**Suction pool cleaner: head only**

**Who needs it and why**
- Owners of above-ground pools up to 8 x 4 m who now vacuum the floor by hand.
- They want a cleaning head that joins the suction hose, crosses the floor by itself and sends the dirt to the pool's own filter.

**What it must do**
- Sweep a path 400 mm wide at 5 m/min or more.
- Take in leaves, sand and grit up to 5 mm.
- Work its own way out of corners and along walls.
- Sink unaided and stand the right way up on the floor with the pump off.
- Clean floors only; walls are not asked for.

**What it runs on**
- The pool's filter pump: 370 W and 6 m³/h at the least, with up to 0.3 bar of suction at the head.
- No electricity in the water.
- About 2 hours a day over a 120-day season.

**What it must fit**
- The soft female cuff of 38 mm (1 1/2 inch) sectional pool hose, 38 mm bore.
- The hose must be free to untwist without steering the head.

**Limits**
- Standing on the floor: at most 600 mm long and 400 mm high, hose connection included.
- Dry mass: at most 1.5 kg, so that anyone can lift it out.
- It must survive a hand leaning on the body with 100 N.

**Environment**
- Chlorinated water, and full sun when stored beside the pool.
- The floor is a thin vinyl liner, which must not be cut or held fast by suction.

**Service**
- The owner must be able to clear a blockage and change worn parts in the water path without tools.

**Volume**
- 40,000 a year.

**Design reasoning**

**What the pump offers**

At 6 m³/h and 0.3 bar the water can give at most 0.00167 m³/s x 30,000 Pa = 50 W. Moving the head takes far less: a few newtons at 0.1 m/s is under 1 W. Power is therefore plentiful, and sand, leaves and hair decide the drive.

A turbine with gears and driven wheels would have ample power, but it puts blades, shafts and a reducer in the dirty water. A rigid flap that slams shut is simpler, but it has a pivot and a hard seat where grit collects. I choose a soft tube flattened to a slit. It has no pivot, and it opens around whatever passes.

**Making the water push**

Suction reaches the chamber round the soft tube and pulls its waist open. Water speeds up inside, the pressure there falls, and the waist shuts. The moving column above it stops and jerks the head along the tube.

That column stands in an inner pipe 230 mm long with a mean bore of 23 mm. It holds 415 mm² x 230 mm = 95 g of water. At the rated flow it moves at 0.00167 / 0.000415 = 4 m/s, so each stop is worth 0.38 N s. Spread over about 6 ms, that is a 60 N jolt, the working load for everything that holds the tube. Six pulses a second of 17 mm each give 6.1 m/min.

In two hours the head sweeps 0.4 x 6.1 x 120 = 290 m², nine times the floor of the largest pool. That leaves room for a random path.

**How far the tube leans**

The tube axis starts 27 mm above the floor and the hose end lies 432 mm along it. Upright, it would stand 459 mm high and push the head nowhere. At 20 degrees the head would be about 612 mm long. At 45 degrees it is 518 mm long and 345 mm high, and the jolt is split equally between pushing the head the way the tube leans and unloading the foot so that it can slide.

**A disc to roll along walls**

A fixed skirt would stop dead at a wall. A soft disc that turns freely round the foot can roll along it, but only where the disc touches first. Straight ahead, the hose end stands out 118 mm further. It is TPU of 80 Shore A, 400 mm across 24 fins that stand 12.8 mm high. It rises 9 mm toward the hub. Holes, vents and grooves let water under it, so that suction should not clamp it to the liner.

Its inner rim runs in a groove in the foot with 0.4 mm of play above, below and at the bore. To fit it, the 139.2 mm bore is stretched over a 150 mm flange, 7.8%, which TPU takes easily.

**Drawing dirt from the floor**

The foot is TPU of 90 Shore A, kind to the liner. It stands on six pads with slots 5.8 mm high between them, which sets the grit size. Three windows above the disc admit leaves. Slots and windows offer about 1,400 and 1,500 mm², seven times the inner pipe together, so the foot does not choke the flow.

**Standing the right way up**

Plastic alone sinks with little preference for which way up. A 12 mm stainless hoop in the foot weighs 150 g, and a 20 x 8 x 35 mm stainless bar in the rear band weighs 45 g. A foam float sits high under the cover. I estimate 190 g of weight under water, acting 35 mm behind the foot's axis. The pads reach out to about 59 mm, so the head stands flat.

**A frame braced by its own cartridge**

The frame is one ASA moulding: cover, nose, base, rear band and bridge in a closed loop 3.8 mm thick on its middle plane. The worst place for the hand is the rear top corner, 148 mm behind the step in the tail. The 56 mm tail band thins toward its edges and averages 3.4 mm. If it took 100 N alone, it would see 14,800 N mm / 108 mm³ = 137 MPa, against a yield of about 40 MPa.

So the tube housing is made to brace it. Its lower end fills a socket 22 mm long, and its upper end is clamped in a collar. I then estimate 28 MPa at the socket's root, still to be tested.

The housing is two ASA mouldings glued over a 15 mm lap, which keeps its longest core to about 103 mm. A 50 degree turn locks a lug under the socket. Two ears rest on a ledge in the collar, and a hand nut clamps them. Undoing the nut frees the water path above the foot without tools.

**Letting the hose untwist**

The outer pipe turns on an HDPE washer, and the nut's six fingers guide it 41 mm further up. Suction presses it down with 0.03 N/mm² x 1,180 mm² = 35 N. At a friction coefficient of 0.15 and an 18 mm radius, it turns at about 0.1 N m. The nut traps its flange with 0.5 mm of end play. Its far end tapers from 39 to 38.2 mm to stretch the 38 mm hose cuff.

**Making 40,000 a year**

At this volume every solid plastic piece is injection moulded, and the shapes follow from that. ASA serves most of the rigid pieces for its life in sun, polyether TPU the soft ones, and UV-stabilised PP the nut. I avoid acetal, which chlorine attacks.

The frame parts on its middle plane, with two cores along the tube. The collar's thread is three teeth in each of two flats, which the mould halves form, so no core has to unscrew. The diaphragm is filled through a ring gate that keeps knit lines out of its folds. A soft cuff is moulded over the inner pipe's end. The float is moulded closed-cell foam; the hoop is bent from round bar and the ballast sawn from flat bar. No finished components are bought in, and there are no cables. The only hose is the pool's own.

**Putting it together, and taking it apart**

1. The float clips under the cover. One rear insert snaps in, the bar is glued into it, and the other insert closes over the bar.
2. The hoop goes into the foot, and the foot is pushed over the frame's neck.
3. The two housings are glued. The diaphragm, its ring and the inner pipe are joined and fed in from below. A clip pushed sideways onto the pipe holds them.
4. This cartridge drops through the collar and turns 50 degrees.
5. The washer follows, then the outer pipe with its nut. The disc goes on last.

For service, the nut comes off in three turns, and the cartridge turns back 50 degrees and lifts out.

**Check against the brief**

- Path of 400 mm: to be tested. The disc is 400 mm over the fins, but only 376 mm of it lies on the floor, so suction must clear the last 12 mm a side.
- 5 m/min: to be tested; 6.1 m/min expected.
- Leaves and grit of 5 mm: the slots pass it at 5.8 mm. Whether the disc's edge rides over it, and whether leaves pass the windows and the waist, is to be tested.
- Corners and walls: to be tested. Head-on, the hose end meets the wall before the disc does; unless it slides aside and turns the head, it needs a deflector wheel, which the model lacks.
- Sinks and stands upright: to be tested. Off the floor I expect it to hang about 15 degrees from level, and the hose's pull is not counted.
- Pump of 6 m³/h at up to 0.3 bar: to be tested; the waist should open at about 0.1 bar. No electricity: met.
- Season's duty: 240 h at 6 Hz is 5.2 million flexes. Fold strain should stay under 20%; life is to be tested. The frame, the lug and the glued lap take as many 60 N jolts, and their fatigue is still to be worked out.
- Hose fit and free turning: 0.2 to 1 mm of stretch on the cuff; grip and torque to be tested.
- Size: met, 518 mm long of the 600 allowed and 345 mm high of the 400.
- 1.5 kg: about 1.2 kg by estimate; to be weighed.
- 100 N hand: to be tested. The frame relies on the cartridge being in place; its stress with the cartridge out for service must be calculated before release, and the tail band thickened if it comes near yield. A hand on the cover may also part the float's clips by about 1.5 mm, and their barbs are only 2 mm deep; they must be made deeper if the float works loose.
- Chlorine and sun: materials chosen for both; ageing to be tested.
- Liner: only TPU touches the floor; wear and release to be tested.
- Service without tools: missed for the foot, to be tested for the rest. Nut, cartridge, valve and disc are made to come apart by hand, but the foot sits behind a nearly square barb and may need a lever. Before release the barb's upper face must be given a slope, found by trial, that lets a firm pull by hand free the foot but does not let the jolts shake it loose. The model still lacks this slope.
- 40,000 a year: moulding, bending and sawing all suit this number; output is still to be confirmed.

design.py (build123d, millimetres) builds the pieces and their assembly, and ends with product, the parts list, where each made piece names the folder of its shop programs. Its other words: bodies: what moves as one, the first standing still; joins: how the copies of a body hold; joints: a tree, each at 0 in the pose drawn; holds_by: the pair that keeps a setting, or hand, or load; rolls: how it runs on the floor; order: each copy with the way it comes from, and how far; show: about six seconds of the product at work; comes_out: pulls right out; along: threaded on before the wire is fixed; flexes: a piece that bends as the hinge; in_place: wound, tied or threaded where it sits; yearly: how many are made in a year; spec: the ratings, loads, sizes and flows of such a product; turn: leaves its place by turning; lead: screwed in along its way. Part 1 of 2:

FILE: design.py
"""Suction pool cleaner with a pulsing diaphragm and a finned disc. The cover's nose points to -x; the tube leans to +x, and that is the way it travels."""
import functools
import math

from build123d import *


# The tube: a station is a distance up its axis, an offset is square to it, toward the cover
TUBE_ANGLE, TUBE_START_Z = 45, 27
CORE_DRAFT, LONG_CORE_DRAFT, SIDE_DRAFT, SHUT_OFF = 0.5, 0.35, 0.8, 3

# Disc
PANELS, DISC_HUB_T, DISC_RIM_T, DISC_TURN = 24, 4.6, 2.9, 6
DISC_BORE_R, DISC_LAND_R, DISC_FLAT_R, DISC_RISE = 69.6, 76, 164, 9
VALLEY_R, TONGUE_R, TONGUE_TIP_W = 177, 188, 5
FIN_ROOT_R, FIN_TIP_R, FIN_TIP_Z, FIN_NOSE_R, FIN_T = 176.5, 200, 11, 1.8, 3.4
OUTER_HOLE_R, OUTER_HOLE_D, INNER_HOLE_R, INNER_HOLE_D = 170, 9.5, 86, 8
VENTS, VENT_APEX_R, VENT_BASE_R, VENT_W = 6, 99, 118, 11
PLEAT_START_R, SHORT_PLEAT_START_R, PLEAT_W, PLEAT_H = 79, 124, 3, 1.2
PLEAT_GROOVE_R, PLEAT_GROOVE_W, PLEAT_GROOVE_H = 127, 2.4, 1  # water runs in under each pleat

# Foot
HUB_R, HUB_WALL, HUB_TOP_Z = 50, 3.2, 33
RIM_IN_R, RIM_OUT_R, RIM_TOP_Z = 66, 71.8, 16.5
GUSSETS, GUSSET_T, GUSSET_TOP_Z = 6, 2.2, 30
WINDOWS, WINDOW_ANGLE, WINDOW_TOP_W, WINDOW_TOP_Z, WINDOW_CORNER_R = 3, 90, 34, 26, 2.5
WINDOW_LOW_W, WINDOW_FLARE_Z, WINDOW_SPLAY = 26, 18.5, 33  # slides form the flare above the rim and the core the straight jambs below it
TUNNEL_W, TUNNEL_H, TUNNEL_WALL = 16, 8, 2.3  # one between each two windows
SOLE_T, SOLE_R, SOLE_FLANGE_R, SOLE_FLANGE_T = 7.8, 61, 75, 1.6
PAD_W, SLOT_H = 11, 5.8
POCKET_R, POCKET_L, POCKET_W, POCKET_H = 57.5, 13, 4.4, 4.8  # cores out each pad
GROOVE_PLAY, FOOT_LIP_H = 0.4, 3

# Foot weight: a hoop of round bar, open behind the socket, that saddles in the foot press up against the frame
WEIGHT_D, WEIGHT_R, WEIGHT_SPAN = 12, 34, 280
SADDLE_T, SADDLE_IN_R, SADDLE_TOP_Z, SADDLE_SQUEEZE = 3, 31, 25, 0.6

# Frame: one band, thickest on the middle plane
BAND_T, BAND_CORNER_R = 3.8, 1.2
FLANGE_R, FRONT_TAB_X, REAR_TAB_X, TAB_W, TAB_CORNER_R = 52, -58, 65, 58, 5
NOSE_X, NOSE_Z, NOSE_STEP_X, NOSE_FLAT_Z, NOSE_BEND_ANGLE = -51.5, 42.5, -43, 53, 152
COVER_STATION, COVER_OFFSET, COVER_R = 77, -135, 217  # centre and radius of the cover's arc
COVER_HALF_WIDTHS = [(-12, 24.5), (2, 26.5), (25, 35.5), (60, 51), (100, 62), (120, 64), (140, 62), (165, 55), (186, 46.5), (198, 43), (212, 42)]  # by station
BRIDGE_STATION, BRIDGE_FOOT_OFFSET = 208, -44
BRIDGE_HALF_WIDTHS = [(30, 42), (-100, 20)]  # by offset
HORN, HORN_R, BACK_X, BACK_Z = (212.5, 164), 9, 213.5, 145
TAIL_STEP_X, TAIL_Z, TAIL_HALF_W, TAPER_X, BACK_HALF_W = 55, 39.6, 28, 112, 23
LOOP_AT, LOOP_TILT, LOOP_SPAN = (160, 73), 35, 35  # the oval loop in the rear band
LOOP_R, LOOP_RISE, LOOP_DROP = 88, 15, 14.5
LOOP_BEAD_H, LOOP_BEAD_W = 1.1, 3
SOCKET_R, SOCKET_STATION = 22, 31
SOCKET_BORE_R, MOUTH_STATION = 19.6, 5
LEDGE_STATION, LEDGE_R = 9, 20.3  # the socket's lower end, under which the housing's lug locks
BOSS_STATION, BOSS_R, LUG_WALL = 20, 26.3, 2.3  # the socket swells into the flange's underside, and behind the lug's groove
CATCH_PLAY = 0.2  # behind each barb
NECK_R, NECK_WALL, NECK_BARB_R, NECK_BARB_H = 44, 2.4, 45.5, 2.6  # carries the foot
NECK_LEAN = 5.5  # the neck's front leans with the tube, so that its core can leave

# Collar, in one with the frame: the hand nut clamps the cartridge on a ledge in its lower end
COLLAR_R, COLLAR_STATION, COLLAR_BLEND = 33.2, 174, 1.5
SEAT_STATION, SEAT_BORE_R = 177, 27.2
# Buttress thread 60 x 5, three turns
THREAD_D, THREAD_PITCH, THREAD_DEPTH, THREAD_CREST, THREAD_PLAY, NUT_TURNS = 60, 5, 2.1, 0.8, 0.3, 3
LOAD_FLANK, BACK_FLANK, THREAD_STATION, THREAD_START = 10, 25, 188, -90
# The mould has no unscrewing core: the collar's thread is three teeth in each of two flats, between slots that the halves form
FLAT_R, THREAD_SLOT_H, THREAD_SLOT_L = 28.05, 2.3, 40

# Float and its clips
FLOAT_ANGLE, FLOAT_SPAN, FLOAT_T, FLOAT_W, FLOAT_LEDGE, FLOAT_LEDGE_T = 6, 24, 22, 60, 4, 8
CLIP_T, CLIP_BARB, CLIP_LEAD, CLIP_W, KEEL_W, KEEL_H = 2.2, 2, 5.5, 40, 2.2, 3  # one end of the float is hooked in, and the foam gives as the other goes over its barb

# Rear inserts
INSERT_PLAY, INSERT_PROUD = 0.25, 1.2
INSERT_FACE_T, INSERT_WALL, CRADLE_T = 2.2, 1.4, 1.5
LATCH_X, LATCH_W, LATCH_T, LATCH_L, LATCH_FREE, LATCH_BARB = 25, 9, 1.5, 3, 14, 0.6
# Trim: with foot weight, float and this flat bar the head weighs 190 g under water, 35 mm behind the foot's axis and well inside its sole
BALLAST, BOND_LINE = (20, 8, 35), 0.2

# Housing
INLET_R, INLET_FLARE_STATION, BULGE_R, BULGE_STATION, INLET_END_STATION = 21, 44, 25.5, 70, 92
WAIST_R, WAIST_END_STATION, SEAM_STATION, SEAM_DEPTH, HOUSING_TOP_R = 24, 130, 154, 0.5, 27
BARBS, BARB_STATION, BARB_PITCH, BARB_W, BARB_L, HOUSING_TURN = 3, 87, 7.5, 3.6, 2.6, 42
BEAD_STATIONS, BEAD_SPAN, BEAD_W, BEAD_H = (40, 44.5, 49), 32, 1.4, 0.4  # grip beads over the socket
HOUSING_WALL, INLET_BORE_R, JOINT_R, JOINT_STATION, BARB_H = 2.4, 17.3, 23.3, 77, 0.6
SPIGOT_PLAY, SHOULDER_PLAY, MOUTH_LUG_R, MOUTH_LUG_W = 0.1, 0.5, 21.3, 12
BAYONET_TURN, EAR_R, EAR_T = 50, 30.1, 2  # two ears lie on the collar's ledge, and end the turn against its flats

# Diaphragm
DIAPHRAGM_WALL, DIAPHRAGM_BORE_R, DIAPHRAGM_FLANGE_R, DIAPHRAGM_FLANGE_L = 2.1, 14, 19, 4
SEAL_RIBS, SEAL_PITCH, SEAL_SQUEEZE, DIAPHRAGM_STRETCH = 4, 3.2, 0.6, 0.5
WAIST_START, WAIST_STEP = 33, 13  # station of the first section, and from one to the next
# Half width, half gap between the lips, and inside radius of the two folds; a round fold takes under 20% of strain at full opening
WAIST_BORES = [(14, 14, 14), (14.5, 12.4, 11), (15.8, 8.4, 6.3), (17, 3.8, 3.6), (17.4, 1.5, 2.8), (17, 3.2, 3.4), (15.3, 7.6, 5.8), (13, 11, 9.8), (12.1, 12.1, 12.1)]
OUTLET_R, OUTLET_END_STATION = 17, 156
STIFFENERS, STIFFENER_STATION, STIFFENER_PITCH, STIFFENER_T = 5, 102, 4.6, 1.6
RING_STATION, RING_L, RING_BORE_R = 147, 5, 15.8  # the ring only touches the stretched wall, and keeps the bead in the cuff's groove

# Inner pipe and its cuff
PIPE_R, PIPE_BORE_R, PIPE_START_STATION, PIPE_END_STATION = 13.7, 12, 142, 372
SPIGOT_R, CUFF_R, CUFF_LIP, CUFF_LEAD, CUFF_GROOVE, CUFF_STRETCH = 13.2, 14.4, 1, 3.5, 0.4, 0.15
PIPE_FLANGE_R, PIPE_RIBS, PIPE_RIB_PITCH = 16.2, 7, 2
PIPE_COLLAR_R, PIPE_COLLAR_L, LUG_W, LUG_STATION, LUG_L = 15.8, 3.2, 7, 335, 8

# Locator and thrust washer
LOCATOR_R, LOCATOR_FLAT_R, LOCATOR_T, LOCATOR_PLAY, LOCATOR_BARB, PILOT_H = 25.6, 25.2, 3, 0.15, 0.4, 1.2
PORTS, PORT_R, PORT_W, PORT_SPAN, PORT_PITCH = 3, 19.5, 5, 30, 70
WASHER_R, WASHER_BORE_R, WASHER_T, WASHER_DOME, WASHER_STEP_H, WASHER_STEP_T = 27.7, 16.6, 2.5, 5.5, 5, 2.2

# Hand nut
NUT_BASE_R, NUT_BASE_STATION, NUT_TOP_R, NUT_TOP_STATION, NUT_TURN = 31, 208.4, 21, 240, 6
FINGERS, SLIT_W, SLIT_STATION, FLUTE_R, FLUTE_DEPTH = 6, 1.5, 210, 15, 2.7
NUT_BORE_R, NUT_SHOULDER_R, NUT_SHOULDER_STATION = 25.6, 24, 204.5

# Outer pipe; its end fits the cuff of 38 mm (1 1/2 inch) sectional pool hose, which it stretches by 0.2 to 1 mm over the grip's length
OUTER_R, FLARE_R, FLARE_L, OUTER_TURN = 18.5, 20, 9, 135
HOSE_STATION, HOSE_L, HOSE_GRIP_L, HOSE_ROOT_D, HOSE_GRIP_D, HOSE_TIP_D = 378, 54, 34, 39, 38.2, 35
GRIPS, GRIP_STATIONS, GRIP_L, GRIP_W, GRIP_H = 4, (254, 273), 15, 4.5, 1.5
DIMPLE_STATION, DIMPLE_D, DIMPLE_PIP_D, DIMPLE_DEPTH = 298, 9, 3, 0.7
OUTLET_BORE_R, OUTER_FLANGE_R, OUTER_FLANGE_T, JOURNAL_R, GATE_FLAT_R = 15.2, 25.3, 3, 19.4, 24.8
RUN_PLAY, FINGER_PLAY, END_PLAY = 0.3, 0.2, 0.5

# At work: 6 pulses a second, 17 mm each, make 6 m a minute
PULSE_HZ, STEP = 6, 17
LIP_SHUT, LIP_OPEN, LIP_SHOWN = -2, 10, 4.5  # degrees from rest; the waist is then shut, 17 mm open and 9 mm open

# Sizes that follow
FLANGE_TOP_Z = HUB_TOP_Z + BAND_T
NECK_LOW_Z = HUB_TOP_Z - FOOT_LIP_H - NECK_BARB_H - 0.2
GROOVE_R, GROOVE_LOW_Z, GROOVE_TOP_Z = DISC_BORE_R - GROOVE_PLAY, DISC_RISE - GROOVE_PLAY, DISC_RISE + DISC_HUB_T + GROOVE_PLAY
TUNNEL_ANGLES = [WINDOW_ANGLE + (k + 0.5) * 360 / WINDOWS for k in range(WINDOWS)]
DIAPHRAGM_STATION = MOUTH_STATION - DIAPHRAGM_FLANGE_L
WAIST_STATION = WAIST_START + WAIST_STEP * (len(WAIST_BORES) // 2)
WAIST_END = WAIST_START + WAIST_STEP * (len(WAIST_BORES) - 1)
CUFF_GROOVE_STATION = RING_STATION + RING_L / 2
WASHER_STATION = SEAT_STATION + EAR_T
LOCATOR_STATION = WASHER_STATION + PILOT_H
WASHER_DOME_STATION = LOCATOR_STATION + LOCATOR_T + LOCATOR_PLAY
NUT_STATION = WASHER_DOME_STATION + WASHER_T
OUTER_STATION = NUT_STATION + WASHER_DOME
HOUSING_BORE_R, HOUSING_RIM_R = HOUSING_TOP_R - HOUSING_WALL, FLAT_R - CATCH_PLAY
COLLAR_BORE_R, THREAD_ROOT_R = THREAD_D / 2 + THREAD_PLAY, THREAD_D / 2 - THREAD_DEPTH
WEIGHT_Z = HUB_TOP_Z - WEIGHT_D / 2
COVER_IN_R = COVER_R - BAND_T
FLOAT_HALF_L = COVER_IN_R * math.sin(math.radians(FLOAT_SPAN / 2))
FLOAT_SAG = COVER_IN_R * (1 - math.cos(math.radians(FLOAT_SPAN / 2)))
LOOP_TOP_Y, LOOP_LOW_Y, BALLAST_Y = LOOP_RISE - LOOP_R, LOOP_R - LOOP_DROP, (LOOP_RISE - LOOP_DROP) / 2
INSERT_SEAT = (LOOP_BEAD_W + CATCH_PLAY) / 2
STANDING = (Align.CENTER, Align.MIN)


def slope(degrees):
    return math.tan(math.radians(degrees))


def polar(radius, degrees, centre=(0, 0)):
    return centre[0] + radius * math.cos(math.radians(degrees)), centre[1] + radius * math.sin(math.radians(degrees))


def side(station, offset):
    """x and z of a point beside the tube."""
    return polar(offset, TUBE_ANGLE + 90, polar(station, TUBE_ANGLE, (0, TUBE_START_Z)))


def upright(point):
    """An x, z pair as a point of the middle plane."""
    return [point[0], 0, point[1]]


def on_tube(station, turn=0):
    """The place of a piece whose z runs up the tube; its x points away from the cover."""
    return Location((0, 0, TUBE_START_Z), (0, 90 - TUBE_ANGLE, 0)) * Location((0, 0, station), (0, 0, turn))


UP, DOWN = upright(polar(1, TUBE_ANGLE)), upright(polar(-1, TUBE_ANGLE))
COVER_CENTRE, FLOAT_WAY = side(COVER_STATION, COVER_OFFSET), TUBE_ANGLE + 90 - FLOAT_ANGLE
LOOP = Plane(upright(LOOP_AT), x_dir=upright(polar(1, LOOP_TILT)), z_dir=(0, -1, 0))
FLOAT = Plane(upright(polar(COVER_IN_R, FLOAT_WAY, COVER_CENTRE)), x_dir=upright(polar(1, FLOAT_WAY - 90)), z_dir=(0, -1, 0))


def half_section(points, origin=0):
    """The face of (radius, station) points, for a revolve about z; a third number rounds that corner. origin is the station of z = 0."""
    face = Face(Wire.make_polygon([(p[0], 0, p[1] - origin) for p in points]))
    for r, station, radius in (p for p in points if len(p) == 3):
        face = face.fillet_2d(radius, [face.vertices().sort_by_distance((r, 0, station - origin))[0]])
    return face


def turned(points, origin=0):
    return Solid.revolve(half_section(points, origin), 360, Axis.Z)


def drafted(profile, reach, angle=SIDE_DRAFT):
    """A profile drawn out to both sides of its plane, thinning away from it."""
    face = profile.faces()[0]
    plane = Plane(face)
    half = Solid.extrude(face, plane.z_dir * reach)
    half = half.draft([f for f in half.faces() if abs(f.normal_at().dot(plane.z_dir)) < 0.5], plane, angle)
    return half.fuse(half.mirror(plane)).clean()


# ---------------------------------------------------------------- disc and foot


def disc_underside(radius):
    return DISC_RISE * min(max((DISC_FLAT_R - radius) / (DISC_FLAT_R - DISC_LAND_R), 0), 1)


def disc_top(radius):
    return DISC_RIM_T + disc_underside(radius) * (1 + (DISC_HUB_T - DISC_RIM_T) / DISC_RISE)


def radial_bead(surface, start, width, height):
    """A bead along x that follows one face of the disc, out past the rim."""
    with BuildPart(mode=Mode.PRIVATE) as bead:
        with BuildSketch(Plane.YZ.offset(start)):
            with Locations((0, surface(start) - 0.3)):
                Trapezoid(width + 0.5, height + 0.3, 50, align=STANDING)
        with BuildLine():
            Polyline([(r, 0, surface(r)) for r in (start, DISC_FLAT_R, VALLEY_R + 2)])
        sweep(transition=Transition.RIGHT)
        split(bisect_by=Plane.XY.offset(DISC_RISE + DISC_HUB_T - 0.05), keep=Keep.BOTTOM)  # it runs out into the hub
    return bead.part


@functools.cache
def make_disc():
    pitch = 360 / PANELS
    pleat, short_pleat = (radial_bead(disc_top, r, PLEAT_W, PLEAT_H) for r in (PLEAT_START_R, SHORT_PLEAT_START_R))
    groove = radial_bead(disc_underside, PLEAT_GROOVE_R, PLEAT_GROOVE_W, PLEAT_GROOVE_H)
    with BuildPart() as fin:
        top, tip, under = (polar(FIN_NOSE_R, a, (FIN_TIP_R - FIN_NOSE_R, FIN_TIP_Z)) for a in (115, 30, -49))
        with BuildSketch(Plane.XZ):
            with BuildLine():
                Polyline(top, (FIN_ROOT_R, DISC_RIM_T - 0.4), (FIN_ROOT_R, 0), (TONGUE_R, 0), under)
                ThreePointArc(under, tip, top)
            make_face()
        extrude(amount=FIN_T, both=True)
        with BuildSketch(Plane.YZ):
            Trapezoid(FIN_T, FIN_TIP_Z + 3, 88, align=STANDING)
        extrude(amount=FIN_TIP_R + 1, mode=Mode.INTERSECT)
    with BuildPart() as disc:
        radii = (DISC_BORE_R, DISC_LAND_R, DISC_FLAT_R, TONGUE_R + 2)
        revolve(half_section([(r, disc_underside(r)) for r in radii] + [(r, disc_top(r)) for r in reversed(radii)]), Axis.Z)
        # Pleats between the panels; every fourth gives way to a vent
        add([Rot(Z=pitch * (k - 0.5)) * (pleat if k % (PANELS // VENTS) else short_pleat) for k in range(PANELS)])
        with PolarLocations(0, PANELS, pitch / 2):
            add(groove, mode=Mode.SUBTRACT)
        # Toothed rim, with a fin on each tongue
        land = math.degrees(TONGUE_TIP_W / 2 / TONGUE_R)
        with BuildSketch():
            Polygon(*[polar(r, pitch * k + a) for k in range(PANELS) for r, a in ((VALLEY_R, -pitch / 2), (TONGUE_R + 0.2, -land), (TONGUE_R + 0.2, land))], align=None)
        extrude(amount=DISC_RISE + 2 * DISC_HUB_T, taper=2, mode=Mode.INTERSECT)
        with PolarLocations(0, PANELS):
            add(fin.part)
        # Relief holes and vents, wider at the top
        for radius, size in ((OUTER_HOLE_R, OUTER_HOLE_D), (INNER_HOLE_R, INNER_HOLE_D)):
            with Locations((0, 0, disc_top(radius) - 1.5)), PolarLocations(radius, PANELS):
                Cone(size / 2 - 0.1, size / 2 + 0.1, 2 * DISC_HUB_T, mode=Mode.SUBTRACT)
        with BuildSketch(Plane.XY.offset(disc_top(VENT_APEX_R) + 0.5)):
            with PolarLocations(0, VENTS, -pitch / 2):
                Polygon((VENT_APEX_R, -0.6), (VENT_BASE_R, -VENT_W / 2), (VENT_BASE_R, VENT_W / 2), (VENT_APEX_R, 0.6), align=None)
        extrude(amount=-2 * DISC_HUB_T, taper=1.5, mode=Mode.SUBTRACT)
    return disc.part


def hub_radius(z):
    return HUB_R + (HUB_TOP_Z - z) * slope(SHUT_OFF)


def foot_window():
    """A window on +x that lets leaves into the foot; its jambs splay outward."""
    jamb_x = HUB_R - 5
    with BuildPart(mode=Mode.PRIVATE) as window:
        for x in (jamb_x - 3, jamb_x + 9):
            low, top = (w / 2 + (x - jamb_x) * slope(WINDOW_SPLAY) for w in (WINDOW_LOW_W, WINDOW_TOP_W))
            jamb = [(low + 0.3, -1), (low, WINDOW_FLARE_Z), (top, WINDOW_TOP_Z + (x - HUB_R) * slope(1))]
            with BuildSketch(Plane.YZ.offset(x)) as opening:
                Polygon(*jamb, *[(-y, z) for y, z in reversed(jamb)], align=None)
                fillet(opening.vertices().group_by(Axis.Y)[-1], WINDOW_CORNER_R)
        loft(ruled=True)
        add(Rot(Z=180) * turned([(0, -2), (hub_radius(-2) + 0.05, -2), (HUB_R + 0.05, HUB_TOP_Z), (0, HUB_TOP_Z)]), mode=Mode.INTERSECT)
    return window.part


def saddle_room():
    """The room over the saddle on +x: a seat for the foot weight, and a notch in the lip for the steel that forms it."""
    wall, top = hub_radius(SADDLE_TOP_Z) - HUB_WALL + 0.2, HUB_TOP_Z + 2
    with BuildPart(mode=Mode.PRIVATE) as room:
        with BuildSketch(Plane.XZ):
            with Locations((WEIGHT_R, WEIGHT_Z + SADDLE_SQUEEZE)):
                Circle(WEIGHT_D / 2 + 0.05)
            Polygon((WEIGHT_R - WEIGHT_D / 2 - 1, SADDLE_TOP_Z), (wall, SADDLE_TOP_Z), (wall + 0.2, top), (WEIGHT_R - WEIGHT_D / 2 - 1.6, top), align=None)
        extrude(amount=SADDLE_T, both=True)
        with BuildSketch(Plane.YZ):
            with Locations((0, top)):
                Trapezoid(SADDLE_T + 2, WEIGHT_D + 4, 90 - SHUT_OFF, rotation=180, align=STANDING)
        extrude(amount=HUB_R, mode=Mode.INTERSECT)
    return room.part


@functools.cache
def make_foot():
    lip_z = HUB_TOP_Z - FOOT_LIP_H
    with BuildPart() as gusset:
        for z, reach, thickness in ((SOLE_T - 1, RIM_IN_R + 0.3, GUSSET_T + 0.4), (SOLE_T + 0.5, RIM_IN_R + 0.3, GUSSET_T + 0.3), (GUSSET_TOP_Z, HUB_R - 0.3, GUSSET_T - 0.4)):
            with BuildSketch(Plane.XY.offset(z)):
                with Locations((HUB_R - 1, 0)):
                    Rectangle(reach - HUB_R + 1, thickness, align=(Align.MIN, Align.CENTER))
        loft(ruled=True)
    with BuildPart() as saddle:
        wall = HUB_R - 1
        with BuildSketch(Plane.XZ):
            Polygon((wall, SLOT_H), (wall, SADDLE_TOP_Z + 1), (SADDLE_IN_R - 0.1, SADDLE_TOP_Z + 1), (SADDLE_IN_R, WEIGHT_Z - WEIGHT_D / 2 - 2.5), align=None)
        extrude(amount=SADDLE_T, both=True)
        with BuildSketch(Plane.YZ):
            with Locations((0, SADDLE_TOP_Z + 2)):
                Trapezoid(SADDLE_T, SADDLE_TOP_Z, 90 - SIDE_DRAFT, rotation=180, align=STANDING)
        extrude(amount=HUB_R, mode=Mode.INTERSECT)
    with BuildPart() as slots:
        Cylinder(SOLE_FLANGE_R + 1, SLOT_H, align=(Align.CENTER, Align.CENTER, Align.MIN))
        for k in range(GUSSETS):
            with BuildSketch(Plane.YZ.rotated((0, 0, k * 360 / GUSSETS)).offset(SADDLE_IN_R)):
                with Locations((0, SLOT_H)):
                    Trapezoid(PAD_W + 1, SLOT_H, 75, rotation=180, align=STANDING)
            extrude(amount=SOLE_FLANGE_R, mode=Mode.SUBTRACT)
    with BuildPart() as foot:
        sole = [(hub_radius(0) - HUB_WALL, 0), (SOLE_R, 0, 8), (SOLE_FLANGE_R, GROOVE_LOW_Z - SOLE_FLANGE_T)]
        groove = [(SOLE_FLANGE_R, GROOVE_LOW_Z - 0.3), (GROOVE_R, GROOVE_LOW_Z), (GROOVE_R, GROOVE_TOP_Z), (RIM_OUT_R, GROOVE_TOP_Z + 0.2)]
        trough = [(RIM_OUT_R - 0.1, RIM_TOP_Z, 1.6), (RIM_IN_R + 0.4, RIM_TOP_Z, 1.6), (RIM_IN_R, SOLE_T, 0.8), (hub_radius(SOLE_T), SOLE_T)]
        lip = [(HUB_R, HUB_TOP_Z), (NECK_R + 0.8, HUB_TOP_Z), (NECK_R, HUB_TOP_Z - 1.2), (NECK_R + 0.05, lip_z), (hub_radius(lip_z) - HUB_WALL, lip_z, 0.8)]
        revolve(half_section(sole + groove + trough + lip), Axis.Z)
        with PolarLocations(0, GUSSETS):
            add(gusset.part)
        # Slots between the pads, a pocket in each pad, and a roofed tunnel over every second slot
        add(slots.part, mode=Mode.SUBTRACT)
        with BuildSketch():
            with PolarLocations(POCKET_R, GUSSETS):
                SlotOverall(POCKET_L, POCKET_W)
        extrude(amount=POCKET_H, taper=2, mode=Mode.SUBTRACT)
        for angle in TUNNEL_ANGLES:
            with BuildSketch(Plane.YZ.rotated((0, 0, angle)).offset(HUB_R - 1)):
                with Locations((0, SOLE_T - 0.5)):
                    Trapezoid(TUNNEL_W + 2 * TUNNEL_WALL + 1, TUNNEL_H + TUNNEL_WALL - SOLE_T + 0.5, 75, align=STANDING)
            extrude(amount=RIM_IN_R - HUB_R + 1.5)
            with BuildSketch(Plane.YZ.rotated((0, 0, angle)).offset(NECK_R)):
                with Locations((0, SLOT_H - 1)):
                    Trapezoid(TUNNEL_W + 2, TUNNEL_H - SLOT_H + 1, 70, align=STANDING)
            extrude(amount=RIM_IN_R - NECK_R - 1, mode=Mode.SUBTRACT)
        with PolarLocations(0, WINDOWS, WINDOW_ANGLE):
            add(foot_window(), mode=Mode.SUBTRACT)
        with PolarLocations(0, GUSSETS):
            add(saddle.part)
            add(saddle_room(), mode=Mode.SUBTRACT)
    return foot.part


@functools.cache
def make_foot_weight():
    with BuildPart() as hoop:
        with BuildSketch(Plane.XZ.rotated((0, 0, 180 - WEIGHT_SPAN / 2))):
            with Locations((WEIGHT_R, 0)):
                Circle(WEIGHT_D / 2)
        revolve(axis=Axis.Z, revolution_arc=WEIGHT_SPAN)
    return hoop.part


# ---------------------------------------------------------------- frame, and what it carries


def oval(grow=0, tip=1.2):
    """The opening of the rear loop, in the loop's own plane."""
    with BuildSketch(mode=Mode.PRIVATE) as opening:
        with Locations((0, LOOP_TOP_Y)):
            Circle(LOOP_R + grow)
        with Locations((0, LOOP_LOW_Y)):
            Circle(LOOP_R + grow, mode=Mode.INTERSECT)
        fillet(opening.vertices(), tip)
    return opening.sketch


def back_half_width(x):
    return TAIL_HALF_W - (TAIL_HALF_W - BACK_HALF_W) * (x - TAPER_X) / (BACK_X - TAPER_X)


def frame_profile():
    """The band as it lies on the middle plane: cover, nose, base, tail, back, horn and bridge."""
    crown = side(BRIDGE_STATION, COVER_OFFSET + math.sqrt(COVER_R ** 2 - (BRIDGE_STATION - COVER_STATION) ** 2))
    bend, valley = polar(COVER_R, NOSE_BEND_ANGLE, COVER_CENTRE), side(BRIDGE_STATION, BRIDGE_FOOT_OFFSET)
    belly = [polar(LOOP_R + BAND_T, LOOP_TILT - 90 + a, polar(LOOP_LOW_Y, LOOP_TILT + 90, LOOP_AT)) for a in (-LOOP_SPAN, 0, LOOP_SPAN)]
    with BuildSketch(mode=Mode.PRIVATE) as outline:
        with BuildLine():
            cover = RadiusArc(crown, bend, -COVER_R)
            TangentArc(bend, (NOSE_X, NOSE_FLAT_Z), tangent=cover % 1)
            Polyline((NOSE_X, NOSE_FLAT_Z), (NOSE_X, NOSE_Z), (NOSE_STEP_X, NOSE_Z), (NOSE_STEP_X, HUB_TOP_Z), (TAIL_STEP_X, HUB_TOP_Z), (TAIL_STEP_X, TAIL_Z), belly[0])
            back = ThreePointArc(*belly)
            TangentArc(belly[2], (BACK_X, BACK_Z), tangent=back % 1)
            Polyline((BACK_X, BACK_Z), HORN, valley, crown)
        make_face()
        fillet(outline.vertices().sort_by_distance(HORN)[0], HORN_R)
        fillet(outline.vertices().sort_by_distance((NOSE_X, NOSE_Z))[0], BAND_T + BAND_CORNER_R)
    inside = offset(outline.sketch, -BAND_T, kind=Kind.INTERSECTION, mode=Mode.PRIVATE)
    with BuildSketch(mode=Mode.PRIVATE) as band:
        add(outline.sketch)
        add(inside, mode=Mode.SUBTRACT)
        for corner in (crown, valley, (TAIL_STEP_X, TAIL_Z), (NOSE_STEP_X, NOSE_Z)):
            outer, inner = band.vertices().sort_by_distance(corner)[0], band.face().inner_wires()[0].vertices().sort_by_distance(corner)[0]
            fillet(outer, 3 if corner == crown else BAND_CORNER_R)
            fillet(band.vertices().sort_by_distance(inner)[0], BAND_CORNER_R if corner == crown else 2 * BAND_CORNER_R)
        # The arch that closes the rear loop
        with Locations(Location(LOOP_AT, LOOP_TILT)):
            add(oval(BAND_T - 0.4))
            add(oval(), mode=Mode.SUBTRACT)
        bay = max(band.face().inner_wires(), key=lambda wire: wire.length)
        fillet(bay.vertices().sort_by_distance(LOOP_AT)[:2], 2 * BAND_CORNER_R)
    return band.sketch


def frame_widths():
    """The room between the band's two edges, all the way round."""
    tube = Plane(on_tube(0))
    with BuildPart(mode=Mode.PRIVATE) as room:
        # Cover: a teardrop
        with BuildSketch(Plane(tube.origin, x_dir=tube.z_dir, z_dir=-tube.x_dir).offset(BRIDGE_HALF_WIDTHS[0][0])):
            with BuildLine():
                edge = Spline(COVER_HALF_WIDTHS, tangents=((1, 0), (1, -0.04)))
                Polyline(edge @ 0, (NOSE_X, COVER_HALF_WIDTHS[0][1]), (NOSE_X, 0))
                Line(edge @ 1, (COVER_HALF_WIDTHS[-1][0], 0))
                mirror(about=Plane.XZ)
            make_face()
        extrude(amount=70)
        # Bridge and horn: a wedge
        with BuildSketch(tube.offset(COLLAR_STATION - 6)):
            Polygon(*[(-r, -w) for r, w in BRIDGE_HALF_WIDTHS], *[(-r, w) for r, w in reversed(BRIDGE_HALF_WIDTHS)], align=None)
        extrude(amount=90)
        # Tail and back: straight, then narrowing
        with BuildSketch():
            edge = [(-30, TAIL_HALF_W), (TAPER_X, TAIL_HALF_W), (BACK_X + 5, back_half_width(BACK_X + 5))]
            Polygon(*[(x, -y) for x, y in edge], *reversed(edge), align=None)
        extrude(amount=BACK_Z - 20)
    return room.part


def under_cover(near, far, half_length):
    """A strip that follows the cover's underside between two depths, in the float's own plane."""
    with BuildSketch(mode=Mode.PRIVATE) as strip:
        with Locations((0, -COVER_IN_R)):
            Circle(COVER_IN_R - near)
            Circle(COVER_IN_R - far, mode=Mode.SUBTRACT)
        Rectangle(2 * half_length, 4 * FLOAT_T, mode=Mode.INTERSECT)
    return strip.sketch


def float_clip(way):
    """One of the two barbed ribs under the cover, in the float's own plane."""
    x, catch = FLOAT_HALF_L + 0.1, -FLOAT_SAG - FLOAT_LEDGE_T - 0.1
    points = [(x, 1 - FLOAT_SAG), (x, catch), (x - CLIP_BARB, catch - 0.1), (x - CLIP_BARB, catch - 0.7), (x + 0.8, catch - CLIP_LEAD), (x + CLIP_T, catch - CLIP_LEAD), (x + CLIP_T + 0.4, 0.6 - FLOAT_SAG)]
    return Face(Wire.make_polygon([(way * u, v) for u, v in points[::-way]]))


def neck_room(grow=0):
    """The inside of the frame's neck."""
    height = HUB_TOP_Z + 1.2 - NECK_LOW_Z
    front, back = NECK_R - 1.4 + grow, NECK_R - NECK_WALL + grow
    with BuildPart(mode=Mode.PRIVATE) as room:
        for z, lean, narrow in ((NECK_LOW_Z - 0.1, 0, 0), (NECK_LOW_Z + height, height * slope(91.7 - TUBE_ANGLE), 1.8)):
            with BuildSketch(Plane.XY.offset(z)):
                with Locations(((back - front + lean) / 2, 0)):
                    Ellipse((front + back) / 2 + 0.01 - narrow, (front + back - lean) / 2, rotation=90)
        loft()
    return room.part


def thread_level(angle):
    """The station of the nut's load flank at its crest, so many degrees round the tube."""
    return THREAD_STATION + THREAD_PITCH * (angle - NUT_TURN - THREAD_START) / 360


def tube_room():
    """The stepped bore through the frame's socket and collar, with the groove for the housing's lug, less the collar's two flats."""
    low, rise = -35, slope(CORE_DRAFT)
    ledge = [(LEDGE_R + (LEDGE_STATION - low) * rise, low), (LEDGE_R, LEDGE_STATION), (socket_bore(LEDGE_STATION), LEDGE_STATION)]
    socket = [(SOCKET_BORE_R, SOCKET_STATION - 0.5), (SOCKET_BORE_R + 0.5, SOCKET_STATION), (SOCKET_R + 0.3, SOCKET_STATION), (SOCKET_R + 1.6, COLLAR_STATION - 1)]
    mouth = COLLAR_BORE_R + (BRIDGE_STATION - SEAT_STATION) * rise
    collar = [(SEAT_BORE_R - 0.05, COLLAR_STATION - 1), (SEAT_BORE_R, SEAT_STATION - 0.4), (SEAT_BORE_R + 0.4, SEAT_STATION), (COLLAR_BORE_R, SEAT_STATION, 0.2),
              (mouth, BRIDGE_STATION - 1.2), (NUT_BASE_R + RUN_PLAY, BRIDGE_STATION - 0.7), (NUT_BASE_R + RUN_PLAY + 0.1, BRIDGE_STATION + 5)]
    with BuildPart(mode=Mode.PRIVATE) as room:
        revolve(half_section([(0, low), *ledge, *socket, *collar, (0, BRIDGE_STATION + 5)]), Axis.Z)
        with BuildSketch(Plane.XY.offset(LEDGE_STATION)):
            Circle(MOUTH_LUG_R + RUN_PLAY)
            Rectangle(2 * SOCKET_R, MOUTH_LUG_W + 2 * RUN_PLAY, align=(Align.MIN, Align.CENTER), mode=Mode.INTERSECT)
        extrude(amount=SOCKET_STATION - LEDGE_STATION + 1, taper=-CORE_DRAFT)
        for angle in (0, 180):
            top = thread_level(angle + 360 * NUT_TURNS) - THREAD_SLOT_H - 0.2
            flat = FLAT_R + (top - SEAT_STATION) * rise
            with BuildSketch(Plane.XZ.rotated((0, 0, angle))):
                Polygon((FLAT_R, SEAT_STATION), (COLLAR_R, SEAT_STATION), (COLLAR_R, top), (flat + 0.5, top), (flat, top - 0.5), align=None)
            extrude(amount=COLLAR_R, both=True, mode=Mode.SUBTRACT)
    return on_tube(0) * room.part


def socket_bore(station):
    return SOCKET_BORE_R - (SOCKET_STATION - station) * slope(CORE_DRAFT)


def thread_slot():
    """One slot across the flat on +x. Its roof follows the nut's load flank up the helix, and it widens toward both ends."""
    helix, relief = THREAD_PITCH / (math.pi * (THREAD_D - THREAD_DEPTH)), slope(CORE_DRAFT)
    with BuildPart(mode=Mode.PRIVATE) as slot:
        for y in (-THREAD_SLOT_L / 2, 0, THREAD_SLOT_L / 2):
            roof, floor = max(y * helix, -y * relief) + 0.02, min(y * helix, -y * relief) - THREAD_SLOT_H
            flank = [(r, roof + (THREAD_D / 2 - r) * slope(LOAD_FLANK)) for r in (COLLAR_BORE_R + abs(y) * relief, THREAD_ROOT_R - abs(y) * relief)]
            with BuildSketch(Plane.XZ.offset(-y)):
                Polygon(*flank, *[(r, floor) for r, _ in reversed(flank)], align=None)
        loft(ruled=True)
    return slot.part


@functools.cache
def make_frame():
    reach = max(w for _, w in COVER_HALF_WIDTHS) + 2
    with BuildPart() as flange:
        with BuildSketch():
            Circle(FLANGE_R)
            with Locations((FRONT_TAB_X - 0.1, 0)):
                RectangleRounded(REAR_TAB_X - FRONT_TAB_X + 0.2, TAB_W, TAB_CORNER_R, align=(Align.MIN, Align.CENTER))
        extrude(amount=2 * HUB_TOP_Z)
        add(drafted(half_section([(FRONT_TAB_X, HUB_TOP_Z), (REAR_TAB_X, HUB_TOP_Z), (REAR_TAB_X, FLANGE_TOP_Z), (FRONT_TAB_X, FLANGE_TOP_Z)]), reach), mode=Mode.INTERSECT)
    with BuildPart() as socket:
        add(on_tube(0) * turned([(0, -30), (SOCKET_R + 0.5, -30), (SOCKET_R, SOCKET_STATION), (0, SOCKET_STATION)]))
        split(bisect_by=Plane.XY.offset(HUB_TOP_Z + 1))
    with BuildPart() as boss:  # the socket goes on under the flange
        with Locations(on_tube(0)):
            add(turned([(0, LEDGE_STATION), (SOCKET_R - 0.1, LEDGE_STATION), (SOCKET_R + 0.1, BOSS_STATION), (BOSS_R, SOCKET_STATION + 3), (0, SOCKET_STATION + 3)]))
        with BuildSketch(Plane(on_tube(LEDGE_STATION))):
            Circle(MOUTH_LUG_R + RUN_PLAY + LUG_WALL)
            Rectangle(2 * BOSS_R, MOUTH_LUG_W + 2 * (RUN_PLAY + LUG_WALL), align=(Align.MIN, Align.CENTER), mode=Mode.INTERSECT)
        extrude(amount=SOCKET_STATION - LEDGE_STATION, taper=-SIDE_DRAFT)
        split(bisect_by=Plane.XY.offset(HUB_TOP_Z + 1.5), keep=Keep.BOTTOM)
    with BuildPart() as neck:  # the foot is pushed over its barb
        barb = NECK_LOW_Z + NECK_BARB_H
        revolve(half_section([(0, NECK_LOW_Z), (NECK_R + 0.3, NECK_LOW_Z), (NECK_BARB_R, barb - 0.9), (NECK_BARB_R, barb - 0.1), (NECK_R - 1.5, barb + 0.1), (0, barb + 0.1)]), Axis.Z)
        for z, lean in ((barb - 0.4, 0), (HUB_TOP_Z + 1, NECK_LEAN)):
            with BuildSketch(Plane.XY.offset(z)):
                with Locations((lean / 2, 0)):
                    Ellipse(NECK_R - lean / 6, NECK_R - 0.05 - lean / 2, rotation=90)
        loft()
        add(neck_room(), mode=Mode.SUBTRACT)
    with BuildPart() as frame:
        add(drafted(Plane.XZ * frame_profile(), reach))
        add(frame_widths(), mode=Mode.INTERSECT)
        add(flange.part)
        add(socket.part)
        add(boss.part)
        # Collar, the bore through it and the socket, and the slots of its thread
        under, blend_r = BRIDGE_STATION - BAND_T, COLLAR_R + COLLAR_BLEND
        add(on_tube(0) * turned([(0, COLLAR_STATION - 1.5), (COLLAR_R, COLLAR_STATION + 0.2, 0.6), (COLLAR_R, under - COLLAR_BLEND + 0.6), (blend_r, under + 0.6), (0, under + 0.6)]))
        add(tube_room(), mode=Mode.SUBTRACT)
        with Locations([on_tube(thread_level(180 * k), 180 * k) for k in range(2 * NUT_TURNS)]):
            add(thread_slot(), mode=Mode.SUBTRACT)
        add(neck.part)
        # Bead in the rear loop, for the inserts' latches
        extrude(LOOP * (oval(1) - oval(-LOOP_BEAD_H)), amount=LOOP_BEAD_W / 2, both=True)
        # Clips and keel for the float
        add([drafted(FLOAT * float_clip(way), CLIP_W / 2, CORE_DRAFT) for way in (1, -1)])
        extrude(FLOAT * under_cover(-1, KEEL_H, FLOAT_HALF_L + 1), amount=KEEL_W / 2, both=True)
    return frame.part


@functools.cache
def make_float():
    with BuildPart() as block:
        for depth, taper in ((FLOAT_LEDGE_T, 0.6), (-FLOAT_SAG - 1, 2)):
            with BuildSketch(Plane.XZ.offset(FLOAT_SAG)):
                RectangleRounded(2 * FLOAT_HALF_L, FLOAT_W, FLOAT_LEDGE)
            extrude(amount=depth, taper=taper)
        with BuildSketch(Plane.XZ.offset(FLOAT_SAG + FLOAT_LEDGE_T)):
            RectangleRounded(2 * (FLOAT_HALF_L - FLOAT_LEDGE), FLOAT_W - FLOAT_LEDGE, FLOAT_LEDGE)
        extrude(amount=FLOAT_T - FLOAT_LEDGE_T, taper=6)
        extrude(under_cover(0.1, FLOAT_T, FLOAT_HALF_L + 1), amount=FLOAT_W, both=True, mode=Mode.INTERSECT)
        # Groove for the keel
        extrude(under_cover(-1, KEEL_H + 0.5, FLOAT_HALF_L + 1), amount=KEEL_W / 2 + 0.4, both=True, mode=Mode.SUBTRACT)
    return block.part


def latch_places(hand):
    """Where an insert's two latches stand: x, y and the outward angle."""
    top = math.degrees(math.acos(hand * LATCH_X / LOOP_R))
    return [(*polar(LOOP_R, top, (0, LOOP_TOP_Y)), top), (*polar(LOOP_R, top - 180, (0, LOOP_LOW_Y)), top - 180)]


def insert_face():
    """The plane of an insert's face, which follows the band's edge."""
    lean = polar((TAIL_HALF_W - BACK_HALF_W) / (BACK_X - TAPER_X), -LOOP_TILT)
    return Plane((0, 0, back_half_width(LOOP_AT[0]) + INSERT_PROUD), z_dir=(*lean, 1))


def rear_insert(hand):
    """A cup that fills one side of the rear loop; z runs outward from the middle plane."""
    depth, face, arm = TAIL_HALF_W + 4, insert_face(), -LOOP_BEAD_H - INSERT_PLAY
    with BuildPart() as cradle:
        with BuildSketch(Plane.XZ):
            with Locations([(way * x, depth) for way in (1, -1) for x in (BALLAST[0] / 5, BALLAST[0] / 2 + CRADLE_T / 2 + BOND_LINE - 0.1)]):
                Trapezoid(CRADLE_T, depth - INSERT_SEAT - 6, 90 - CORE_DRAFT, rotation=180, align=STANDING)
        extrude(amount=LOOP_RISE + 2, both=True)
        with BuildSketch(Plane.XY.offset(BALLAST[2] / 2 + BOND_LINE)):
            with Locations((0, BALLAST_Y)):
                Rectangle(BALLAST[0] - 1, BALLAST[1] + BOND_LINE)
        extrude(amount=-BALLAST[2] / 2, taper=-CORE_DRAFT, mode=Mode.SUBTRACT)
    with BuildPart() as room:
        extrude(Pos(Z=INSERT_SEAT) * oval(-INSERT_PLAY - INSERT_WALL, 0.8), amount=depth, taper=SIDE_DRAFT)
        split(bisect_by=face.offset(-INSERT_FACE_T), keep=Keep.BOTTOM)
        add(cradle.part, mode=Mode.SUBTRACT)
    with BuildPart() as latch:  # x points outward, from the loop's wall
        tip, barb = -INSERT_SEAT - LATCH_L, LATCH_BARB - LOOP_BEAD_H
        with BuildSketch(Plane.XY.offset(tip)):
            with Locations((arm - LATCH_T / 2, 0)):
                Rectangle(LATCH_T, LATCH_W)
        extrude(amount=depth - tip, taper=-0.6)
        with BuildSketch(Plane.XZ):
            Polygon((arm - 0.5, tip + 0.2), (arm, tip + 0.2), (barb, -INSERT_SEAT - 0.6), (barb, -INSERT_SEAT), (arm - 0.5, -INSERT_SEAT), align=None)
        extrude(amount=LATCH_W / 2 - 0.2, both=True)
    with BuildPart() as insert:
        extrude(Pos(Z=INSERT_SEAT) * oval(-INSERT_PLAY), amount=depth, taper=-SIDE_DRAFT)
        add(room.part, mode=Mode.SUBTRACT)
        # Notches in the wall leave each latch free to bend, and pass the other insert's latches
        for way, height in ((hand, LATCH_FREE), (-hand, LATCH_L + 0.4)):
            for x, y, angle in latch_places(way):
                with BuildSketch(Plane((x, y, INSERT_SEAT), x_dir=(*polar(1, angle), 0))):
                    Rectangle(8, LATCH_W + 4)
                extrude(amount=height, taper=1, mode=Mode.SUBTRACT)
        with Locations([Location((x, y, 0), (0, 0, angle)) for x, y, angle in latch_places(hand)]):
            add(latch.part)
        split(bisect_by=face, keep=Keep.BOTTOM)
    return insert.part


@functools.cache
def make_rear_insert_left():
    return rear_insert(1)


@functools.cache
def make_rear_insert_right():
    with BuildPart() as insert:
        add(mirror(rear_insert(-1), Plane.XY, mode=Mode.PRIVATE))
    return insert.part


@functools.cache
def make_ballast():
    with BuildPart() as bar:
        Box(*BALLAST)
    return bar.part


# ---------------------------------------------------------------- cartridge


def inlet_bell(grow=0):
    """The inlet housing's wall: a spigot that fills the socket's taper, a flare, and a seat for the outlet housing."""
    mouth_r, shoulder = socket_bore(MOUTH_STATION) - SPIGOT_PLAY, SOCKET_STATION + SHOULDER_PLAY
    outside = [(mouth_r - 0.4, MOUTH_STATION), (mouth_r, MOUTH_STATION + 0.6), (SOCKET_BORE_R - SPIGOT_PLAY, shoulder, 0.8), (INLET_R + grow, shoulder + 0.05), (INLET_R + grow, INLET_FLARE_STATION, 30),
               (BULGE_R + grow, BULGE_STATION, 30), (BULGE_R + grow, INLET_END_STATION - 2), (BULGE_R - 0.9, INLET_END_STATION)]
    inside = [(JOINT_R + 0.5, INLET_END_STATION), (JOINT_R + 0.17, INLET_END_STATION - 1.2), (JOINT_R, BULGE_STATION + 0.3, 30), (INLET_R - HOUSING_WALL, INLET_FLARE_STATION + 0.3, 30),
              (INLET_R - HOUSING_WALL - 0.1, SOCKET_STATION + 7), (INLET_BORE_R + 0.24, SOCKET_STATION + 2), (INLET_BORE_R, MOUTH_STATION + 0.6), (INLET_BORE_R + 0.4, MOUTH_STATION)]
    return turned(outside + inside, MOUTH_STATION)


@functools.cache
def make_inlet_housing():
    with BuildPart() as lug:  # it passes down the socket's groove and turns in under its end, where it takes the jolts and the hose's pull
        root, catch = INLET_BORE_R + 1, LEDGE_STATION - CATCH_PLAY - MOUTH_STATION
        revolve(half_section([(root, 0), (MOUTH_LUG_R - 0.6, 0), (MOUTH_LUG_R, 0.6), (MOUTH_LUG_R, catch), (root, catch)]), Axis.Z)
        with BuildSketch(Plane.YZ.rotated((0, 0, -HOUSING_TURN - BAYONET_TURN))):
            flank = [(MOUTH_LUG_W / 2, -1), (MOUTH_LUG_W / 2, catch - 0.6), (MOUTH_LUG_W / 2 - 2.5, catch + 0.2)]
            Polygon(*flank, *[(-y, z) for y, z in reversed(flank)], align=None)
        extrude(amount=BULGE_R, mode=Mode.INTERSECT)
    with BuildPart() as beads:
        with Locations([(0, 0, station - MOUTH_STATION) for station in BEAD_STATIONS]):
            Box(BEAD_SPAN, 2 * BULGE_R, BEAD_W)
        add(inlet_bell(BEAD_H), mode=Mode.INTERSECT)
    with BuildPart() as housing:
        add(inlet_bell())
        add(lug.part)
        add(beads.part)
        # Three windows a side, for the outlet housing's barbs
        for way in (1, -1):
            with BuildSketch(Plane.YZ.offset(way * (JOINT_R - 4))):
                with Locations((0, BARB_STATION - MOUTH_STATION)), GridLocations(BARB_PITCH, 1, BARBS, 1):
                    Rectangle(BARB_W, BARB_L)
            extrude(amount=way * 8, taper=-1, mode=Mode.SUBTRACT)
    return housing.part

@functools.cache
def make_outlet_housing():
    spigot_r, catch = JOINT_R - 0.05, BARB_STATION + BARB_L / 2 - CATCH_PLAY
    with BuildPart() as barbs:
        ramp, tip_r = catch - BARB_L + 2 * CATCH_PLAY, JOINT_R + BARB_H + 0.05
        revolve(half_section([(spigot_r - 1, ramp), (spigot_r, ramp), (tip_r, catch - 0.6), (tip_r, catch), (spigot_r - 1, catch)], JOINT_STATION), Axis.Z)
        with BuildSketch():
            with GridLocations(1, BARB_PITCH, 1, BARBS):
                Rectangle(2 * BULGE_R, BARB_W - 0.5)
        extrude(amount=INLET_END_STATION - JOINT_STATION, mode=Mode.INTERSECT)
    with BuildPart() as housing:
        spigot = [(spigot_r - 0.6, JOINT_STATION), (spigot_r, JOINT_STATION + 1.2), (spigot_r + 0.1, INLET_END_STATION, 0.4), (BULGE_R - 1, INLET_END_STATION + 0.05)]
        seam_r = HOUSING_TOP_R - 0.7
        barrel = [(WAIST_R, INLET_END_STATION + 10), (WAIST_R, WAIST_END_STATION, 120), (seam_r, SEAM_STATION - 1), (seam_r - SEAM_DEPTH, SEAM_STATION - 0.3), (HOUSING_TOP_R - 0.2, SEAM_STATION + 0.3)]
        rim = [(HOUSING_TOP_R, WASHER_STATION), (LOCATOR_R, WASHER_STATION), (LOCATOR_R, LOCATOR_STATION - 0.3), (LOCATOR_R - 0.3, LOCATOR_STATION)]
        inside = [(HOUSING_BORE_R - 0.45, LOCATOR_STATION), (HOUSING_BORE_R - 0.7, SEAM_STATION + 4, 60), (WAIST_R - HOUSING_WALL + 0.1, WAIST_END_STATION, 120), (spigot_r - HOUSING_WALL - 0.1, JOINT_STATION)]
        revolve(half_section(spigot + barrel + rim + inside, JOINT_STATION), Axis.Z)
        add(barbs.part)
        # A rim with two ears; one flank of each passes the collar's flats on the way in, the other meets them when the lug is locked
        with BuildSketch(Plane.XY.offset(SEAT_STATION - JOINT_STATION)):
            span = 180 - BAYONET_TURN
            Circle(HOUSING_RIM_R)
            with PolarLocations(0, 2, -HOUSING_TURN):
                Polygon((0, 0), (HOUSING_RIM_R, 0), polar(HOUSING_RIM_R / math.cos(math.radians(span / 2)), span / 2), polar(HOUSING_RIM_R, span), align=None)
            Circle(EAR_R, mode=Mode.INTERSECT)
            Circle(HOUSING_TOP_R - 0.7, mode=Mode.SUBTRACT)
        extrude(amount=EAR_T)
    return housing.part


def waist_section(width, gap, fold_r, grow):
    """Points round one section of the diaphragm's bore, or grow outside it: two lips that swell into a round fold at each side."""
    def bore(degrees):
        x, y = polar(1, degrees)
        return Vector(width * x, y * (gap + (math.sqrt(fold_r * width) - gap) * x ** 4))

    return [bore(a) + (bore(a + 1) - bore(a - 1)).normalized().rotate(Axis.Z, -90) * grow for a in range(0, 360, 15)]


def waist(grow):
    """The diaphragm's flattened length: its bore, or with grow its skin."""
    with BuildPart(mode=Mode.PRIVATE) as solid:
        for k, row in enumerate(WAIST_BORES):
            points = waist_section(*row, grow)
            with BuildSketch(Plane.XY.offset(WAIST_START + k * WAIST_STEP - DIAPHRAGM_STATION)):
                add(Face(Wire([Edge.make_spline(points, periodic=True, parameters=list(range(len(points) + 1)))])))
        loft()
    return solid.part


def cuff_groove(radius):
    """The cuff's groove, and the diaphragm's bead that lies in it: steep against pulling off, gentle for pushing on."""
    return [(radius - deep * CUFF_GROOVE, CUFF_GROOVE_STATION + up) for deep, up in ((0, -1.2), (1, -0.9), (1, -0.2), (0, 1.4))]


@functools.cache
def make_diaphragm():
    root_r, rib_r, cuff_r = DIAPHRAGM_BORE_R + DIAPHRAGM_WALL + 0.15, INLET_BORE_R + SEAL_SQUEEZE, CUFF_R - CUFF_STRETCH
    with BuildPart() as diaphragm:
        add(waist(DIAPHRAGM_WALL))
        # Lengthwise ribs keep the outlet from caving in
        start, end = STIFFENER_STATION - DIAPHRAGM_STATION, WAIST_END - DIAPHRAGM_STATION
        for k in range(STIFFENERS):
            x = (k - (STIFFENERS - 1) / 2) * STIFFENER_PITCH
            height = math.sqrt((OUTLET_R - 0.8) ** 2 - (abs(x) + STIFFENER_T / 2) ** 2)
            with BuildSketch(Plane.YZ.offset(x)):
                Polygon((-3, start), (3, start), (height, end - 12), (height, end + 2), (-height, end + 2), (-height, end - 12), align=None)
            extrude(amount=STIFFENER_T / 2, both=True)
        add(waist(0), mode=Mode.SUBTRACT)
        split(bisect_by=Plane.XY.offset(end), keep=Keep.BOTTOM)
        # Inlet: ribs that seal in the housing, and a flange that is pulled against its mouth
        flange = [(DIAPHRAGM_BORE_R + 1.2, DIAPHRAGM_STATION), (DIAPHRAGM_FLANGE_R - 2, DIAPHRAGM_STATION), (DIAPHRAGM_FLANGE_R, MOUTH_STATION - 1.2), (DIAPHRAGM_FLANGE_R, MOUTH_STATION + DIAPHRAGM_STRETCH), (root_r, MOUTH_STATION + DIAPHRAGM_STRETCH)]
        ribs = [(r, MOUTH_STATION + k * SEAL_PITCH + up) for k in range(SEAL_RIBS) for r, up in ((root_r, 2.5), (rib_r, 2.7), (rib_r, 3.4), (root_r, 4.1))]
        bore = [(root_r, WAIST_START + 0.6), (DIAPHRAGM_BORE_R + 0.25, WAIST_START + 0.6), (DIAPHRAGM_BORE_R + 0.4, DIAPHRAGM_STATION + 1.5)]
        revolve(half_section(flange + ribs + bore, DIAPHRAGM_STATION), Axis.Z)
        # Outlet: a groove for the ring outside, a bead for the cuff inside
        collar = [(PIPE_BORE_R + 0.5, WAIST_END - 0.8), (OUTLET_R - 1.5, WAIST_END - 0.8), (OUTLET_R, WAIST_END + 3)]
        groove = [(OUTLET_R, RING_STATION - 0.2), (RING_BORE_R - CUFF_STRETCH, RING_STATION - 0.1), (RING_BORE_R - CUFF_STRETCH, RING_STATION + RING_L + 0.1), (OUTLET_R, RING_STATION + RING_L + 0.2)]
        mouth = [(OUTLET_R, OUTLET_END_STATION - 2), (OUTLET_R - 1, OUTLET_END_STATION), (cuff_r + 0.4, OUTLET_END_STATION), (cuff_r, OUTLET_END_STATION - 1)]
        seat = [(cuff_r, PIPE_START_STATION - CUFF_LIP), (PIPE_BORE_R + 0.6, PIPE_START_STATION - CUFF_LIP - 0.1)]
        revolve(half_section(collar + groove + mouth + cuff_groove(cuff_r)[::-1] + seat, DIAPHRAGM_STATION), Axis.Z)
    return diaphragm.part


@functools.cache
def make_retaining_ring():
    with BuildPart() as ring:
        revolve(half_section([(RING_BORE_R + 0.3, 0), (OUTLET_R, 0), (OUTLET_R - 0.05, RING_L), (RING_BORE_R + 0.3, RING_L), (RING_BORE_R, RING_L - 0.5), (RING_BORE_R + 0.04, 0.5)]), Axis.Z)
    return ring.part


def outer_bore(station):
    return OUTLET_BORE_R + (HOSE_STATION + HOSE_L - station) * slope(LONG_CORE_DRAFT)


@functools.cache
def make_inner_pipe():
    half, flange, root = (PIPE_END_STATION - PIPE_START_STATION) / 2, OUTLET_END_STATION, PIPE_R - 1
    with BuildPart() as lugs:  # they centre the pipe in the outer pipe
        lug_r = outer_bore(LUG_STATION + LUG_L) - RUN_PLAY
        revolve(half_section([(root, LUG_STATION), (PIPE_R, LUG_STATION), (lug_r, LUG_STATION + 2), (lug_r, LUG_STATION + LUG_L / 2), (PIPE_R, LUG_STATION + LUG_L), (root, LUG_STATION + LUG_L)], PIPE_START_STATION), Axis.Z)
        with BuildSketch():
            with PolarLocations(0, 2, 0, 180):
                Rectangle(3 * lug_r, LUG_W)
        extrude(amount=2 * half, mode=Mode.INTERSECT)
    with BuildPart() as pipe:
        spigot = [(PIPE_BORE_R, PIPE_START_STATION), (SPIGOT_R, PIPE_START_STATION), (SPIGOT_R, flange), (PIPE_FLANGE_R, flange + 0.05), (PIPE_FLANGE_R, flange + 1.4), (PIPE_R, flange + 3.8)]
        ribs = [(PIPE_R + out, flange + k * PIPE_RIB_PITCH + up) for k in range(PIPE_RIBS) for out, up in ((0, 5), (0.4, 5.7), (0, 6.4))]
        # The locator lies between two collars, which hold the pipe both ways at any angle
        under, over = LOCATOR_STATION - LOCATOR_PLAY, LOCATOR_STATION + LOCATOR_T + 0.02
        collars = [(PIPE_R, under - PIPE_COLLAR_L), (PIPE_COLLAR_R, under - 1.2), (PIPE_COLLAR_R, under - 0.03), (PIPE_R, under),
                   (PIPE_R, over), (PIPE_COLLAR_R, over + 0.03), (PIPE_COLLAR_R, over + 1.2), (PIPE_R, over + PIPE_COLLAR_L)]
        end = [(PIPE_R, PIPE_END_STATION - 1), (PIPE_R - 0.5, PIPE_END_STATION), (PIPE_BORE_R, PIPE_END_STATION), (PIPE_BORE_R - half * slope(CORE_DRAFT), PIPE_START_STATION + half)]
        revolve(half_section(spigot + ribs + collars + end, PIPE_START_STATION), Axis.Z)
        add(lugs.part)
    return pipe.part


@functools.cache
def make_pipe_cuff():
    tip = PIPE_START_STATION - CUFF_LIP
    with BuildPart() as cuff:
        revolve(half_section([(PIPE_BORE_R, tip), (CUFF_R - 0.7, tip), (CUFF_R, tip + CUFF_LEAD), *cuff_groove(CUFF_R), (CUFF_R, OUTLET_END_STATION),
                              (SPIGOT_R, OUTLET_END_STATION), (SPIGOT_R, PIPE_START_STATION), (PIPE_BORE_R, PIPE_START_STATION)], PIPE_START_STATION), Axis.Z)
    return cuff.part
